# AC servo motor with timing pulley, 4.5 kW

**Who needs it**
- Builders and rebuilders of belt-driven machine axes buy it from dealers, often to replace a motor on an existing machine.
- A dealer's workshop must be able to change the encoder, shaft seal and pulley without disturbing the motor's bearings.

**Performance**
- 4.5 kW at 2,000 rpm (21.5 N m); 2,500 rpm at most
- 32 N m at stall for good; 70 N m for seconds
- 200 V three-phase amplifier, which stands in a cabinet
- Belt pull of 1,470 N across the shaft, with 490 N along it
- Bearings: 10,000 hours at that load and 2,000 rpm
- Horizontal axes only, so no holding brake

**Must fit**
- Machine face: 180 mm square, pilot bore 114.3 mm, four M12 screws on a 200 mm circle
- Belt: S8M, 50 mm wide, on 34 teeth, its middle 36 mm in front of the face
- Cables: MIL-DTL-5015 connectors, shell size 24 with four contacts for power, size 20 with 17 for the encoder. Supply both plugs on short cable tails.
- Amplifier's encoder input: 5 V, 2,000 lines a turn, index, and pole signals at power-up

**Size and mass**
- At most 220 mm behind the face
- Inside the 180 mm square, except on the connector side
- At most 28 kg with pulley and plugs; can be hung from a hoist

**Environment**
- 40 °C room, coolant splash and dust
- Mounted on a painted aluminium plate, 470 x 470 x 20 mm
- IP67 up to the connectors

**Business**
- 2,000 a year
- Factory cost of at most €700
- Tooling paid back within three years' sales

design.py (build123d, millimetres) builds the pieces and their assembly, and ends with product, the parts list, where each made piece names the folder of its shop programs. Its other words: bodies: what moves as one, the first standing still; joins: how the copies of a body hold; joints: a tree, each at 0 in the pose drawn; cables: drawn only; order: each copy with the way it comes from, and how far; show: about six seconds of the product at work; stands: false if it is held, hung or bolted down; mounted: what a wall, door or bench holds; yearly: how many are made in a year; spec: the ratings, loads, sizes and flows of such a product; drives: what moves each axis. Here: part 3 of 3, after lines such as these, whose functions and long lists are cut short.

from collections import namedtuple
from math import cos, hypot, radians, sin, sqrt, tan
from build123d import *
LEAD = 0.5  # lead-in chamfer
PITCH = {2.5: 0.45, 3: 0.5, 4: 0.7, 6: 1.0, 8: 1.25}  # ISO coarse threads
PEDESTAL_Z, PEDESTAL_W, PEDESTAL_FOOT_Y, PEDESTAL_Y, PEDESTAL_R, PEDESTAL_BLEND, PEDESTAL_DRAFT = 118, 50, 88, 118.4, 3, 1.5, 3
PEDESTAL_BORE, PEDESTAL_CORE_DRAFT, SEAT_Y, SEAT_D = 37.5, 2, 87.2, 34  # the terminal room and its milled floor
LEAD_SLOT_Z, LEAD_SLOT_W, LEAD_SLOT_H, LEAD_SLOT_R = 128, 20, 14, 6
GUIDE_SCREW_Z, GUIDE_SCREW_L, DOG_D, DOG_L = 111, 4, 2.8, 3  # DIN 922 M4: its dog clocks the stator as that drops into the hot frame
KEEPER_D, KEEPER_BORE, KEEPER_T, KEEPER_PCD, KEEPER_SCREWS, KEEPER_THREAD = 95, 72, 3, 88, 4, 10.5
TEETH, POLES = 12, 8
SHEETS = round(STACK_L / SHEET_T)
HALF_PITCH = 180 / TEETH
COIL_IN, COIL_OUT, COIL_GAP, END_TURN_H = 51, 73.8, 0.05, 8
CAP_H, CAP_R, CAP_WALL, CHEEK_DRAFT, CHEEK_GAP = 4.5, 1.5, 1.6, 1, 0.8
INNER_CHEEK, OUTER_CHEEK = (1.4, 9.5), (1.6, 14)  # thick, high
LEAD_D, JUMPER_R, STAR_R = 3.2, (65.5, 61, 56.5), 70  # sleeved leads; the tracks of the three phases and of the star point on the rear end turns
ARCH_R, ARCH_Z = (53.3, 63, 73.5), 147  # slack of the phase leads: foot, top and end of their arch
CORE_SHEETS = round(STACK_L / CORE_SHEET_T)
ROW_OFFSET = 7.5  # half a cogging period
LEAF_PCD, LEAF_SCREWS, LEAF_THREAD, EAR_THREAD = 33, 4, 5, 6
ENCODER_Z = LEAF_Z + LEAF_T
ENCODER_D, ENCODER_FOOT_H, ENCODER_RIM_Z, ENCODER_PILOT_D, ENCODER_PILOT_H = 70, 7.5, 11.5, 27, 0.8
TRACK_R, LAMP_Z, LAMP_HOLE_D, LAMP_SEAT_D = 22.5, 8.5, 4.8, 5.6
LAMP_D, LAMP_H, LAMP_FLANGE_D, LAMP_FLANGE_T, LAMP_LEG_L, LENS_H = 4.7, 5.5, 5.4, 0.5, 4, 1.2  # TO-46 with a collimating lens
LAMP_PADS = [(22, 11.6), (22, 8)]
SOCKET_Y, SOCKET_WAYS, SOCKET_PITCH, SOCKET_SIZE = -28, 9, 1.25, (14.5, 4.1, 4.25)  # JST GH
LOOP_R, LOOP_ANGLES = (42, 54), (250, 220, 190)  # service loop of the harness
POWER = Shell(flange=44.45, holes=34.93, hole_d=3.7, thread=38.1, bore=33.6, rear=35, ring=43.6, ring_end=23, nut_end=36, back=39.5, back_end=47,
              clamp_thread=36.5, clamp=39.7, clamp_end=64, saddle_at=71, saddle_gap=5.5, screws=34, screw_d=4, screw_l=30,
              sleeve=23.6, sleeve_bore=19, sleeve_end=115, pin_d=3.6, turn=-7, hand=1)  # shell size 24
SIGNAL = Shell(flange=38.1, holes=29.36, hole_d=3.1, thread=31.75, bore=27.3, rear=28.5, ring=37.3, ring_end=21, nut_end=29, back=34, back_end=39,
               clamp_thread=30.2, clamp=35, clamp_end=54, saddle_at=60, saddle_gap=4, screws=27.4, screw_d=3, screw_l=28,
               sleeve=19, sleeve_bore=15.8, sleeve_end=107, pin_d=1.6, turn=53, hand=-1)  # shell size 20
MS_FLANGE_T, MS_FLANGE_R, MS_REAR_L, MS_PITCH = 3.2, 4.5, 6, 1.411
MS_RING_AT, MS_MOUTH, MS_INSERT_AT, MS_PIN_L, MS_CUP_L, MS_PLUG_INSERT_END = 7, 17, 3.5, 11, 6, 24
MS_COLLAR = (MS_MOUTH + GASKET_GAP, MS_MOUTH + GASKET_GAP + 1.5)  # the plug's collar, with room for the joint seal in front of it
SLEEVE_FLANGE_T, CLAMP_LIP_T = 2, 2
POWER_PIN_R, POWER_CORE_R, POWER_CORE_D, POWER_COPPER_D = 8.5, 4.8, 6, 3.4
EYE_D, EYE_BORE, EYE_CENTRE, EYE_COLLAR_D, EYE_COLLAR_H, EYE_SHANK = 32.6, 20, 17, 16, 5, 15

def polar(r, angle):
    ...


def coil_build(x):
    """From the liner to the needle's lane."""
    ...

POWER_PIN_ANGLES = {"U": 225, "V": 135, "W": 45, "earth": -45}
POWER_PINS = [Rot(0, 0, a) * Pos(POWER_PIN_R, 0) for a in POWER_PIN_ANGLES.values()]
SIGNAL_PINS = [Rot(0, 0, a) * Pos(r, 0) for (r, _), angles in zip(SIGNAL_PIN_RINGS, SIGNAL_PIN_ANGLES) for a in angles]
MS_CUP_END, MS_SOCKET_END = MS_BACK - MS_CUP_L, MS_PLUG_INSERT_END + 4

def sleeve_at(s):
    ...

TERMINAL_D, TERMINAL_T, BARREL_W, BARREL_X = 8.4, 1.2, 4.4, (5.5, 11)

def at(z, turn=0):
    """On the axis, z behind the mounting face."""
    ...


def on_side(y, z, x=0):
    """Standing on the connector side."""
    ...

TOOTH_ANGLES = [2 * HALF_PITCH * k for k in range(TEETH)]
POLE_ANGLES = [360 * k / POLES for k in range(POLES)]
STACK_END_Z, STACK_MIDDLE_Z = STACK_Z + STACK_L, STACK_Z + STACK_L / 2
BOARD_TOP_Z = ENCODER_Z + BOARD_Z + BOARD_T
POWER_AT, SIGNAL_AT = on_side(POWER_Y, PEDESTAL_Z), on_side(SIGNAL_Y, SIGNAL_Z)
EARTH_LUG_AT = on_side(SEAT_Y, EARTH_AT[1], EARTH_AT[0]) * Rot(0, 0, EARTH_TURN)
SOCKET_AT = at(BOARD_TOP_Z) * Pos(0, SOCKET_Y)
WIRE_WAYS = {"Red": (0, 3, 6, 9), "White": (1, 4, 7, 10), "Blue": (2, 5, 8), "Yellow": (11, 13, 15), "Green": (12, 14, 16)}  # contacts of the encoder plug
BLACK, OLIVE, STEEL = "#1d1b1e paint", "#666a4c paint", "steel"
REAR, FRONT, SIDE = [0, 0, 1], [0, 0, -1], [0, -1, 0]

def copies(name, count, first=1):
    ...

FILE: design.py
def point(place, x=0, y=0, z=0):
    return [round(v, 2) for v in (place * Pos(x, y, z)).position]


def thread(male, d, pitch, z0, z1):
    return {"male": male, "d": d, "pitch": pitch, "from": [0, 0, z0], "to": [0, 0, z1]}


def connector_pieces(name, s, receptacle_name, plug_name, clamp_name, bushing_name):
    olive = {"finish": OLIVE, "material": "aluminium"}
    return {
        f"{name} receptacle": {"bought": receptacle_name, **olive, "threads": [thread(True, s.thread, MS_PITCH, MS_MOUTH, 3)]},
        f"{name} pin insert": {"bought": receptacle_name, "finish": "black plastic", "material": "bakelite"},
        f"{name} pin": {"bought": receptacle_name, "finish": "brass", "material": "brass"},
        f"{name} plug": {"bought": plug_name, **olive, "threads": [thread(True, s.clamp_thread, MS_PITCH, sleeve_at(s), s.back_end)]},
        f"{name} coupling ring": {"bought": plug_name, **olive, "threads": [thread(False, s.thread, MS_PITCH, MS_RING_AT, MS_COLLAR[1])]},
        f"{name} joint seal": {"bought": plug_name, "finish": "black rubber", "material": "rubber NBR"},
        f"{name} socket insert": {"bought": plug_name, "finish": "black plastic", "material": "bakelite"},
        f"{name} socket": {"bought": plug_name, "finish": "brass", "material": "brass"},
        f"{name} clamp": {"bought": clamp_name, **olive, "threads": [thread(False, s.clamp_thread, MS_PITCH, s.back_end + LEAD, s.clamp_end - CLAMP_LIP_T)]},
        f"{name} saddle": {"bought": clamp_name, **olive},
        f"{name} clamp screw": {"bought": clamp_name, "finish": "#9a9a78 paint", "material": "steel"},
        f"{name} clamp washer": {"bought": clamp_name, "finish": "#9a9a78 paint", "material": "spring steel"},
        f"{name} bushing": {"bought": bushing_name, "finish": "#2e2d31 rubber", "material": "rubber CR"},
    }


POWER_CABLE, SIGNAL_CABLE = "motor cable 4 x 8 mm2, 600 V", "screened encoder cable, 17 x 0.3 mm2"
CORE_COLOURS = ("Red", "White", "Black", "Green")
PEDESTAL_SCREW = "pan head screw M3 x 12 with captive spring washer and large washer"
PULLEY = "flanged steel timing pulley S8M, 34 teeth, for a 50 mm belt, bore 35 H7 with keyway"
PIECES = {
    "Frame": {"folder": "frame", "material": "aluminium A356", "finish": BLACK},
    "Rear bracket": {"folder": "rear_bracket", "material": "aluminium A356", "finish": BLACK},
    "Encoder cover": {"folder": "encoder_cover", "material": "aluminium A356", "finish": BLACK},
    # The stator's strip comes annealed, with a weldable insulating film (class C-5) on both faces
    "Stator lamination": {"folder": "stator_lamination", "material": "electrical steel M400-50A", "finish": STEEL},
    # The rotor's core carries a steady flux, so plain strip serves
    "Rotor lamination": {"folder": "rotor_lamination", "material": "steel DC01", "finish": STEEL},  # insulated on both faces
    # Class F insulation: film and mouldings that bear 160 C and more. Aramid laminate is cut and folded the same way
    "Slot liner": {"folder": "slot_liner", "material": "PPSU", "finish": "#e3d3a0 plastic"},
    "Slot wedge": {"folder": "slot_wedge", "material": "PPSU", "finish": "#e3d3a0 plastic"},
    "Phase barrier": {"folder": "phase_barrier", "material": "PPSU", "finish": "#e3d3a0 plastic"},
    "End insulator": {"folder": "end_insulator", "material": "PPS-GF40", "finish": "#e4d9b8 plastic"},
    "Shaft": {"folder": "shaft", "material": "steel C45", "finish": STEEL},
    "Balance plate": {"folder": "balance_plate", "material": "brass C360", "finish": "brass"},
    "Bearing keeper": {"folder": "bearing_keeper", "material": "mild steel S235", "finish": "zinc steel"},
    "End washer": {"folder": "end_washer", "material": "alloy steel 42CrMo4", "finish": "blackened steel"},
    "Encoder body": {"folder": "encoder_body", "material": "aluminium 6061-T6", "finish": "aluminium"},
    "Encoder hub": {"folder": "encoder_hub", "material": "stainless steel 303", "finish": "stainless steel"},
    "Leaf spring": {"folder": "leaf_spring", "material": "stainless spring steel 301", "finish": "stainless steel", "flexible": True},
    "Encoder board": {"folder": "encoder_board", "material": "FR4", "finish": "green"},
    "Power gasket": {"folder": "power_gasket", "material": "rubber NBR", "finish": "black rubber"},
    "Encoder gasket": {"folder": "encoder_gasket", "material": "rubber NBR", "finish": "black rubber"},

    "Pulley": {"bought": PULLEY, "finish": "#b9a88e steel", "material": "steel C45"},
    "Pulley flange": {"bought": PULLEY, "finish": "#8d7c66 steel", "material": "steel DC01"},
    "Coil": {"bought": "enamelled copper wire 1.18 mm, grade 2, class F, 18.8 m for one stator coil", "finish": "copper", "material": "copper", "grams": 187},
    "Magnet": {"bought": "NdFeB N38SH magnet segment R42 x 5 x 39.4, nickel-plated", "finish": "nickel", "material": "NdFeB", "grams": 38},
    "Retaining band": {"bought": "resin-impregnated glass banding tape 0.2 x 20", "finish": "#d8cf9f plastic", "material": "glass fibre", "grams": 19},
    "Front bearing inner": {"bought": "ball bearing 6208ZZ", "finish": STEEL, "material": "bearing steel 100Cr6", "grams": 110},
    "Front bearing outer": {"bought": "ball bearing 6208ZZ", "finish": STEEL, "material": "bearing steel 100Cr6", "grams": 260},
    "Rear bearing inner": {"bought": "ball bearing 6207ZZ", "finish": STEEL, "material": "bearing steel 100Cr6", "grams": 85},
    "Rear bearing outer": {"bought": "ball bearing 6207ZZ", "finish": STEEL, "material": "bearing steel 100Cr6", "grams": 205},
    "Encoder bearing inner": {"bought": "BEARING 6802"},
    "Encoder bearing outer": {"bought": "BEARING 6802"},
    "Shaft circlip": {"bought": "circlip DIN 471 40 x 1.75", "finish": "blackened steel", "material": "spring steel", "flexible": True},
    "Hub circlip": {"bought": "snap ring for shafts WR 15, without lugs", "finish": "blackened steel", "material": "spring steel", "flexible": True},
    "Bore circlip": {"bought": "snap ring for bores BR 24, without lugs", "finish": "blackened steel", "material": "spring steel", "flexible": True},
    "Wave washer": {"bought": "wave spring washer 63 x 71 x 0.6 for bearing 6207", "finish": "blackened steel", "material": "spring steel", "flexible": True},
    "Preload washer": {"bought": "wave spring washer 15.2 x 19 x 0.2", "finish": "blackened steel", "material": "spring steel", "flexible": True},
    "Oil seal": {"bought": "shaft seal DIN 3760 AS 40 x 62 x 7 NBR", "finish": "black rubber", "material": "rubber NBR", "grams": 20},
    "Bracket O-ring": {"bought": "ORING 163.5x1.5", "material": "rubber NBR"},
    "Cover O-ring": {"bought": "ORING 119.5x1.5", "material": "rubber NBR"},
    "Key": {"bought": "parallel key DIN 6885 A 10 x 8 x 50", "finish": STEEL, "material": "steel C45"},
    "Guide screw": {"bought": "dog-point screw DIN 922 M4 x 4", "finish": "zinc steel", "material": "steel", "threads": [thread(True, 4, PITCH[4], 0, -GUIDE_SCREW_L)]},
    "Lead grommet": {"bought": "silicone hose 16 x 1, cut to 7", "finish": "#a8482f rubber", "material": "silicone"},
    "Cup sleeve": {"bought": "heat-shrink tube 9/3, cut to 12", "finish": "black plastic", "material": "HDPE"},
    "Dowel": {"bought": "ISO2338 5x12"},
    "Keeper screw": {"bought": "ISO7380 M4x12"},
    "Bracket screw": {"bought": "ISO4762 M6x16", "finish": "blackened steel"},
    "Cover screw": {"bought": "ISO4762 M4x20", "finish": "blackened steel"},
    "Hub screw": {"bought": "ISO4762 M4x12"},
    "End screw": {"bought": "ISO10642 M8x25"},
    "Pedestal screw": {"bought": PEDESTAL_SCREW, "finish": "blackened steel", "material": "steel", "threads": [thread(True, 3, PITCH[3], 0, -12)]},
    "Receptacle screw": {"bought": "ISO7045 M3x8", "finish": "blackened steel"},
    "Board screw": {"bought": "ISO7045 M3x6"},
    "Ear screw": {"bought": "ISO7045 M3x5"},
    "Leaf screw": {"bought": "ISO7045 M2.5x4"},
    "Earth screw": {"bought": "ISO7045 M4x6"},
    "Large washer": {"bought": PEDESTAL_SCREW, "finish": "#6f7068 steel", "material": "steel"},
    "Spring washer": {"bought": PEDESTAL_SCREW, "finish": "blackened steel", "material": "spring steel"},
    "Lock washer": {"bought": "serrated lock washer DIN 6798 A M4", "finish": "zinc steel", "material": "spring steel"},
    "Eyebolt washer": {"bought": "ISO7089 M8", "finish": "blackened steel"},
    "Earth lug": {"bought": "ring terminal M4 for 4 mm2", "finish": "tin", "material": "copper"},
    "Eyebolt": {"bought": "eyebolt JIS B 1168 M8", "finish": "#5d4a3e steel", "material": "steel", "threads": [thread(True, 8, PITCH[8], 0, -EYE_SHANK)]},
    "Caution label": {"bought": "self-adhesive polyester label 32 x 21", "finish": "white plastic", "material": "PET"},
    "Nameplate": {"bought": "self-adhesive foil label 36 x 70", "finish": "aluminium", "material": "PET"},
    "Code disc": {"bought": "glass code disc 52 x 17 x 1, 2000 lines with index and 8-pole tracks, flat in the bore", "finish": "clear", "material": "glass"},
    "Encoder mask": {"bought": "glass reticle 6 x 8 for 2000 lines", "finish": "clear", "material": "glass"},
    "Encoder LED": {"bought": "point-source infrared LED 850 nm, TO-46 with collimating lens, 125 C", "finish": "nickel", "material": "steel"},

    "Board socket": {"bought": "keyed socket JST SM09B-GHS-TB", "finish": "#e9e2cd plastic", "material": "PA6"},
    "Harness plug": {"bought": "keyed plug JST GHR-09V-S", "finish": "white plastic", "material": "PBT-GF30"},
    **connector_pieces("Power", POWER, "receptacle MS3102A24-22P, 4 x 46 A", "sealed plug MIL-DTL-5015 24-22S, IP67 when mated, 4 x 46 A",
                       "sealed cable clamp for plug 24-22S", "sealing bushing for a 19 mm cable"),
    **connector_pieces("Encoder", SIGNAL, "receptacle MS3102A20-29P", "sealed plug MIL-DTL-5015 20-29S, IP67 when mated",
                       "sealed cable clamp for plug 20-29S", "sealing bushing for a 15.8 mm cable"),
    "Power conductor": {"bought": POWER_CABLE, "finish": "copper", "material": "copper", "grams": 5},
    **{f"{colour} core": {"bought": POWER_CABLE, "finish": f"{colour.lower()} plastic", "material": "PVC"} for colour in CORE_COLOURS},
    "Power cable filler": {"bought": POWER_CABLE, "finish": "#e6e4dc plastic", "material": "PP"},
    "Power cable jacket": {"bought": POWER_CABLE, "finish": "#2e2d31 rubber", "material": "rubber CR"},
    "Cable tie": {"bought": "cable tie 2.5 x 100", "finish": "black plastic", "material": "PA6", "flexible": True},
    **{f"{colour} wire": {"bought": SIGNAL_CABLE, "finish": f"{colour.lower()} plastic", "material": "PVC"} for colour in WIRE_WAYS},
    "Encoder cable jacket": {"bought": SIGNAL_CABLE, "finish": "#2e2d31 rubber", "material": "rubber CR"},
}

STATOR_SHEETS, ROTOR_SHEETS = copies("Stator lamination", SHEETS), copies("Rotor lamination", CORE_SHEETS)
CORE_HALVES = ROTOR_SHEETS[:CORE_SHEETS // 2], ROTOR_SHEETS[CORE_SHEETS // 2:]
LINERS, WEDGES, BARRIERS, COILS = (copies(name, TEETH) for name in ("Slot liner", "Slot wedge", "Phase barrier", "Coil"))
FRONT_INSULATORS, REAR_INSULATORS = copies("End insulator", TEETH), copies("End insulator", TEETH, TEETH + 1)
FRONT_MAGNETS, REAR_MAGNETS = copies("Magnet", POLES), copies("Magnet", POLES, POLES + 1)
POWER_CABLE_END_PARTS = [*copies("Power conductor", len(POWER_PINS)), *(f"{colour} core-1" for colour in CORE_COLOURS), "Power cable filler-1", "Power cable jacket-1"]
CUP_SLEEVES = copies("Cup sleeve", len(POWER_PINS))
SIGNAL_CABLE_END_PARTS = [*(wire for colour, ways in WIRE_WAYS.items() for wire in copies(f"{colour} wire", len(ways))), "Encoder cable jacket-1"]
ROTOR = ["Shaft-1", *copies("Balance plate", 2), *ROTOR_SHEETS, *FRONT_MAGNETS, *REAR_MAGNETS, "Retaining band-1", "Front bearing inner-1", "Rear bearing inner-1",
         "Shaft circlip-1", "Key-1", "Pulley-1", *copies("Pulley flange", 2), "End washer-1", "End screw-1",
         "Encoder hub-1", *copies("Encoder bearing inner", 2), "Preload washer-1", "Hub circlip-1", "Code disc-1", "Hub screw-1"]

# Every screw without a spring or lock washer is set with medium threadlocker; only the two that turn with the shaft are listed
JOINS = [
    *[[a, b, "weld"] for a, b in zip(STATOR_SHEETS, STATOR_SHEETS[1:])],  # six seams run down the whole stack, in its grooves
    *[[sheet, "Frame-1", "press"] for sheet in STATOR_SHEETS],  # the hot frame is shrunk onto the stack
    ["Lead grommet-1", "Frame-1", "glue"],
    *[[coil, insulator, "tie"] for coil, insulator in zip(COILS * 2, FRONT_INSULATORS + REAR_INSULATORS)],
    # the varnish bonds everything in a slot to all its neighbours; one of them is named
    *[[strip, STATOR_SHEETS[SHEETS // 2], "glue"] for strip in LINERS],
    *[[wedge, liner, "glue"] for wedge, liner in zip(WEDGES, LINERS)],
    *[[barrier, coil, "glue"] for barrier, coil in zip(BARRIERS, COILS)],
    *[[a, b, "glue"] for half in CORE_HALVES for a, b in zip(half, half[1:])],  # each half of the core is bonded into one block
    *[[piece, "Shaft-1", "press"] for piece in ROTOR_SHEETS + copies("Balance plate", 2) + ["Front bearing inner-1", "Rear bearing inner-1"]],
    # each magnet is glued to all the sheets under it; the middle one is named
    *[[magnet, ROTOR_SHEETS[CORE_SHEETS // 4], "glue"] for magnet in FRONT_MAGNETS],
    *[[magnet, ROTOR_SHEETS[3 * CORE_SHEETS // 4], "glue"] for magnet in REAR_MAGNETS],
    *[["Retaining band-1", plate, "glue"] for plate in copies("Balance plate", 2)],
    ["Oil seal-1", "Frame-1", "press"], ["Dowel-1", "Frame-1", "press"],
    ["Encoder bearing inner-2", "Encoder hub-1", "press"],
    ["Code disc-1", "Encoder hub-1", "glue"], ["Encoder mask-1", "Encoder body-1", "glue"], ["Encoder LED-1", "Encoder body-1", "glue"],
    ["Board socket-1", "Encoder board-1", "solder"],
    ["Harness plug-1", "Board socket-1", "snap"],
    ["End screw-1", "Shaft-1", "glue"], ["Hub screw-1", "Shaft-1", "glue"],  # threadlocker
    ["Caution label-1", "Frame-1", "glue"], ["Nameplate-1", "Frame-1", "glue"],
    *[[wire, socket, "solder"] for wire, socket in zip(POWER_CABLE_END_PARTS, copies("Power socket", len(POWER_PINS)))],
    *[[sleeve, f"{colour} core-1", "press"] for sleeve, colour in zip(CUP_SLEEVES, CORE_COLOURS)],  # shrunk on
    *[[wire, f"Encoder socket-{k + 1}", "solder"] for colour, ways in WIRE_WAYS.items() for wire, k in zip(copies(f"{colour} wire", len(ways)), ways)],
    ["Encoder cable jacket-1", "Encoder bushing-1", "press"],  # the saddles squeeze the bushing onto it
    ["Cable tie-1", "Power cable jacket-1", "tie"],
]


def lead(d, finish, *points):
    return {"d": d, "finish": finish, "through": [["frame", *p] for p in points]}


def crown(r):
    """Height of the rear end turns at that radius."""
    return STACK_END_Z + CAP_H + min(coil_build(r), END_TURN_H)


def on_coil(r, angle, lift=0):
    return point(at(crown(r) + lift, angle), r)


def jumper(r, start, end, finish):
    """Lies on the end turns, from the coil at one angle to the coil at a smaller one."""
    steps = round((start - end) / 10)
    angles = [start - 3 - (start - end - 6) * k / steps for k in range(steps + 1)]
    return lead(LEAD_D, finish, *[[on_coil(r, a, 0.8 if k in (0, steps) else LEAD_D / 2 + 0.3)] for k, a in enumerate(angles)])


def power_cup(pin):
    return [point(POWER_AT * Rot(0, 0, POWER_PIN_ANGLES[pin]), POWER_PIN_R, 0, MS_CUP_END), SIDE]


def phase_lead(phase, side):
    """From its first coil, in a slack arch under the bracket, and through the frame's slot to a solder cup. side: -1, 0 or 1 along x."""
    (first, finish), (foot, top, end) = PHASES[phase], ARCH_R
    return lead(LEAD_D, finish, [on_coil(foot, first - 9 * side, 1), REAR], [point(at(ARCH_Z, 270 + 14 * side), top)],
                [point(at(STACK_END_Z + OUTER_CHEEK[1] + 4, 270 + 8 * side), end)],
                [point(at(LEAD_SLOT_Z + 2 * abs(side)), 5 * side, 2 - SEAT_Y), SIDE], power_cup(phase))


def earth_lead():
    """Curls along the pedestal's bore, so that the receptacle can be lifted for soldering."""
    seat = on_side(SEAT_Y, PEDESTAL_Z)
    return lead(LEAD_D, "green plastic", [point(EARTH_LUG_AT, BARREL_X[1], 0, BARREL_W / 2)],
                *[[point(seat * Rot(0, 0, angle), r, 0, height)] for angle, r, height in ((-80, 15, 2.5), (-40, 15, 4), (-15, 12, 9.5))], power_cup("earth"))


def harness_wire(k, cup, finish):
    """Out round the encoder and back: the cover can be laid aside before the plug is pulled."""
    offset, (inner, outer) = k - SOCKET_WAYS // 2, LOOP_R
    z = BOARD_TOP_Z + 2 + offset
    loop = [*[(inner, a, 0) for a in LOOP_ANGLES], ((inner + outer) / 2, LOOP_ANGLES[-1] - 7, -2), (outer, LOOP_ANGLES[-1], -4), (outer, LOOP_ANGLES[1], -7),
            (outer - 2, LOOP_ANGLES[0] - 5, -9)]
    return lead(0.8, finish, [point(SOCKET_AT, offset * SOCKET_PITCH, -SOCKET_SIZE[1] / 2 - 2.3, 2), SIDE],
                *[[point(at(z + drop, a), r)] for r, a, drop in loop], [point(cup), SIDE])


def lamp_wire(side, pad, finish):
    y, foot, out = 1.25 * side, ENCODER_Z + LAMP_Z - LAMP_FLANGE_T - LAMP_LEG_L, ENCODER_D / 2 + 2
    return lead(0.6, finish, [point(at(foot), TRACK_R, y), [0, 0, -1]], [point(at(foot - 2.2), TRACK_R + 2.4, y), [1, 0, 0]],
                [point(at(foot - 2.2), out - 4, y + 2), [1, 0, 0]], [point(at(foot + 2), out, y + 3), [0, 0, 1]], [point(at(BOARD_TOP_Z - 1), out - 0.5, pad[1]), [0, 0, 1]],
                [point(at(BOARD_TOP_Z + 3), out - 4.5, pad[1]), [-1, 0, 0]], [point(at(BOARD_TOP_Z + 3), pad[0] + 3, pad[1]), [-1, 0, 0]],
                [point(at(BOARD_TOP_Z), *pad), [0, 0, -1]])


PHASES = {"U": (270, "red plastic"), "V": (240, "white plastic"), "W": (300, "black plastic")}  # first coil, sleeve
HARNESS = {"+5V": "red", "0V": "black", "A": "blue", "/A": "brown", "B": "green", "/B": "purple", "Z": "white", "/Z": "yellow", "screen": "grey"}
HARNESS_CUPS = sorted((SIGNAL_AT * place * Pos(0, 0, MS_CUP_END) for place in SIGNAL_PINS), key=lambda cup: cup.position.Z)[:SOCKET_WAYS]

# Rails: three-phase 200 V from the amplifier, 21 A rated, 32 A at stall and 78 A for seconds (amplifier, breaker, overload trip, contactor and stop circuit stand in the cabinet);
#        5 V, 0.09 A from the amplifier's encoder input.
# Motor: power cable, plug and receptacle pins U, V, W -> three fine-stranded 4 mm2 PTFE leads -> four coils in parallel each, 8 A a coil at stall -> star ring.
#        Earth pin -> lug on the frame, of which the pedestal is a part.
# Encoder: encoder cable, plug and receptacle -> nine-wire harness -> board socket: 5 V, 0 V, three RS-422 pairs and the screen. Board -> LED by two wires.
# There is no brake, fan or temperature sensor.
CABLES = [
    phase_lead("U", 0), phase_lead("V", -1), phase_lead("W", 1), earth_lead(),
    *[jumper(r, PHASES[phase][0] - 90 * k, PHASES[phase][0] - 90 * (k + 1), PHASES[phase][1]) for phase, r in zip("VUW", JUMPER_R) for k in range(3)],
    *[jumper(STAR_R, a, a - 2 * HALF_PITCH, "yellow plastic") for a in TOOTH_ANGLES if a != PHASES["U"][0]],  # star ring
    lamp_wire(1, LAMP_PADS[0], "red plastic"), lamp_wire(-1, LAMP_PADS[1], "black plastic"),
    *[harness_wire(k, cup, f"{colour} plastic") for k, (colour, cup) in enumerate(zip(HARNESS.values(), sorted(HARNESS_CUPS, key=lambda cup: cup.position.X)))],
]


def put(names, way, travel):
    return {"put": [names] if isinstance(names, str) else names, "from": way, "travel": travel}


def stack(sheets):
    return [{"put": sheets[:1]}, *[put(sheet, REAR, 2) for sheet in sheets[1:]]]


def magnet_steps(magnets, offset):
    """Each is laid into its glue from outside, between two ribs of the core."""
    return [put(magnet, [*(round(v, 4) for v in polar(1, a + offset)), 0], 15) for magnet, a in zip(magnets, POLE_ANGLES)]


def connector_steps(name, s, pins, cable):
    """The plug is made up on its cable, then screwed onto the receptacle."""
    return [
        {"group": f"{name} plug", "steps": [
            {"put": [f"{name} plug-1", f"{name} coupling ring-1", f"{name} joint seal-1", f"{name} socket insert-1", *copies(f"{name} socket", pins)]},
            put(cable, SIDE, 40),
            put(f"{name} bushing-1", SIDE, 90),
            put([f"{name} clamp-1", *copies(f"{name} saddle", 2), *copies(f"{name} clamp washer", 2), *copies(f"{name} clamp screw", 2)], SIDE, 100)]},
        put(f"@{name} plug", SIDE, 30)]


ORDER = [
    {"group": "stator", "steps": [
        *stack(STATOR_SHEETS), put(FRONT_INSULATORS, FRONT, 10), put(REAR_INSULATORS, REAR, 10), put(LINERS, REAR, 105),
        {"put": COILS, "in_place": "wound"}, put(WEDGES, REAR, 105), put(BARRIERS, REAR, 110)]},
    {"group": "front half", "steps": stack(CORE_HALVES[0])}, {"group": "rear half", "steps": stack(CORE_HALVES[1])},
    # all pressing on the core is done before the magnets go on
    {"group": "rotor", "steps": [
        {"put": ["Shaft-1"]}, put("Balance plate-1", REAR, 140), put("@front half", REAR, 135), put("@rear half", REAR, 95), put("Balance plate-2", REAR, 55),
        *magnet_steps(FRONT_MAGNETS, ROW_OFFSET / 2), *magnet_steps(REAR_MAGNETS, -ROW_OFFSET / 2), {"put": ["Retaining band-1"], "in_place": "wound"},
        put(["Rear bearing inner-1", "Rear bearing outer-1"], REAR, 45)]},
    {"group": "bracket", "steps": [
        {"put": ["Rear bracket-1"]}, put("Wave washer-1", FRONT, 25), put("Bracket O-ring-1", FRONT, 15), put("Cover O-ring-1", REAR, 10)]},
    {"group": "encoder", "steps": [
        {"put": ["Encoder body-1"]},
        put("Encoder hub-1", REAR, 28), put(["Encoder bearing inner-2", "Encoder bearing outer-2"], FRONT, 22), put("Preload washer-1", FRONT, 18),
        put(["Encoder bearing inner-1", "Encoder bearing outer-1"], FRONT, 15), put("Bore circlip-1", FRONT, 10), put("Hub circlip-1", FRONT, 10),
        put("Encoder LED-1", FRONT, 18), put("Encoder mask-1", REAR, 8), put("Code disc-1", REAR, 8),
        put("Leaf spring-1", FRONT, 6), put(copies("Leaf screw", LEAF_SCREWS), FRONT, 8),
        put("Encoder board-1", REAR, 6), put("Board socket-1", REAR, 6), put(copies("Board screw", 3), REAR, 10)]},
    {"group": "cover", "steps": [
        {"put": ["Encoder cover-1"]}, put("Encoder gasket-1", SIDE, 20),
        put(["Encoder receptacle-1", "Encoder pin insert-1", *copies("Encoder pin", len(SIGNAL_PINS))], SIDE, 30), put(copies("Receptacle screw", 4), SIDE, 25)]},
    {"group": "power cable", "steps": [{"put": POWER_CABLE_END_PARTS}, put(CUP_SLEEVES, [0, 1, 0], 15)]},
    {"put": ["Frame-1"]},
    # the front bearing is locked in the open frame; then the frame is heated, 120 C at its wall, and takes the stator
    put(["Front bearing inner-1", "Front bearing outer-1"], REAR, 140), put("Bearing keeper-1", REAR, 120), put(copies("Keeper screw", KEEPER_SCREWS), REAR, 130),
    put("Guide screw-1", SIDE, 45), put("@stator", REAR, 130), put("Lead grommet-1", SIDE, 45),
    put("Earth lug-1", SIDE, 35), put("Lock washer-1", SIDE, 35), put("Earth screw-1", SIDE, 40), put("Power gasket-1", SIDE, 5),
    put(["Power receptacle-1", "Power pin insert-1", *copies("Power pin", len(POWER_PINS))], SIDE, 20),
    put([*copies("Pedestal screw", 4), *copies("Spring washer", 4), *copies("Large washer", 4)], SIDE, 32),
    # a bolt in the shaft's end draws the rotor in, against a sleeve on the front inner ring
    put("@rotor", REAR, 220), put("Shaft circlip-1", FRONT, 80), put("Oil seal-1", FRONT, 75),
    put("Dowel-1", REAR, 15), put("@bracket", REAR, 45), put(copies("Bracket screw", 4), REAR, 30),
    # with the rotor locked by a current through two phases, the encoder is trimmed to zero in its slots before the ear screws are tightened
    put("@encoder", REAR, 20), put("Hub screw-1", REAR, 25), put(copies("Ear screw", 2), REAR, 30), put("Harness plug-1", SIDE, 10),
    put("@cover", REAR, 35), put(copies("Cover screw", 4), REAR, 50),
    put("Caution label-1", SIDE, 5), put("Nameplate-1", [1, 0, 0], 5), put(copies("Eyebolt washer", 2), SIDE, 10), put(copies("Eyebolt", 2), SIDE, 22),
    *connector_steps("Encoder", SIGNAL, len(SIGNAL_PINS), SIGNAL_CABLE_END_PARTS),
    *connector_steps("Power", POWER, len(POWER_PINS), "@power cable"),
    {"put": ["Cable tie-1"], "in_place": "tied"},
    put("Key-1", [1, 0, 0], 12), put(["Pulley-1", *copies("Pulley flange", 2)], FRONT, 65), put("End washer-1", FRONT, 10), put("End screw-1", FRONT, 30),
]

product = {
    "name": "AC servo motor, 4.5 kW, with timing pulley",
    "yearly": 2000,
    "pieces": PIECES,
    "bodies": {"frame": ["Frame-1"], "rotor": ROTOR},
    "joins": JOINS,
    "joints": [{"name": "shaft", "type": "hinge", "on": "frame", "moves": "rotor", "at": point(at(0)), "axis": [0, 0, 1]}],
    # 1.02 N m/A, class F: 21.5 N m at 2000 rpm and 32 N m at stall for good, in a room of 40 C on a painted aluminium plate of 470 x 470 x 20; 70 N m for seconds.
    # All twelve coils drive all sixteen magnets; one of each is named
    "drives": [{"joint": "shaft", "by": ["Coil-1", "Magnet-1"], "rated": 21.5, "peak": 70, "speed": 15000, "brake": False}],
    "cables": CABLES,
    "order": ORDER,
    "show": [{"move": {"shaft": 90}, "seconds": 1}, {"move": {"shaft": -90}, "seconds": 1.2}, {"move": {"shaft": 990}, "seconds": 3, "steady": True},
             {"move": {"shaft": 1080}, "seconds": 0.8}],
    "stands": False,  # in use four M12 bolts hold its flange to the machine
    "mounted": ["Frame-1"],
    "spec": {
        "grams": 24500,
        "volts": 200, "watts": 4500,
        "ip": 67,  # of the motor up to its receptacles; the two plugs on it are of a sealed kind
        "mates": [["Frame-1", "PCD 200"]],
        "loads": [{"on": "Pulley-1", "newtons": 1470, "way": [1, 0, 0]}, {"on": "Pulley-1", "newtons": 490, "way": [0, 0, -1]}, {"joint": "shaft", "newton_metres": 70}],
    },
}
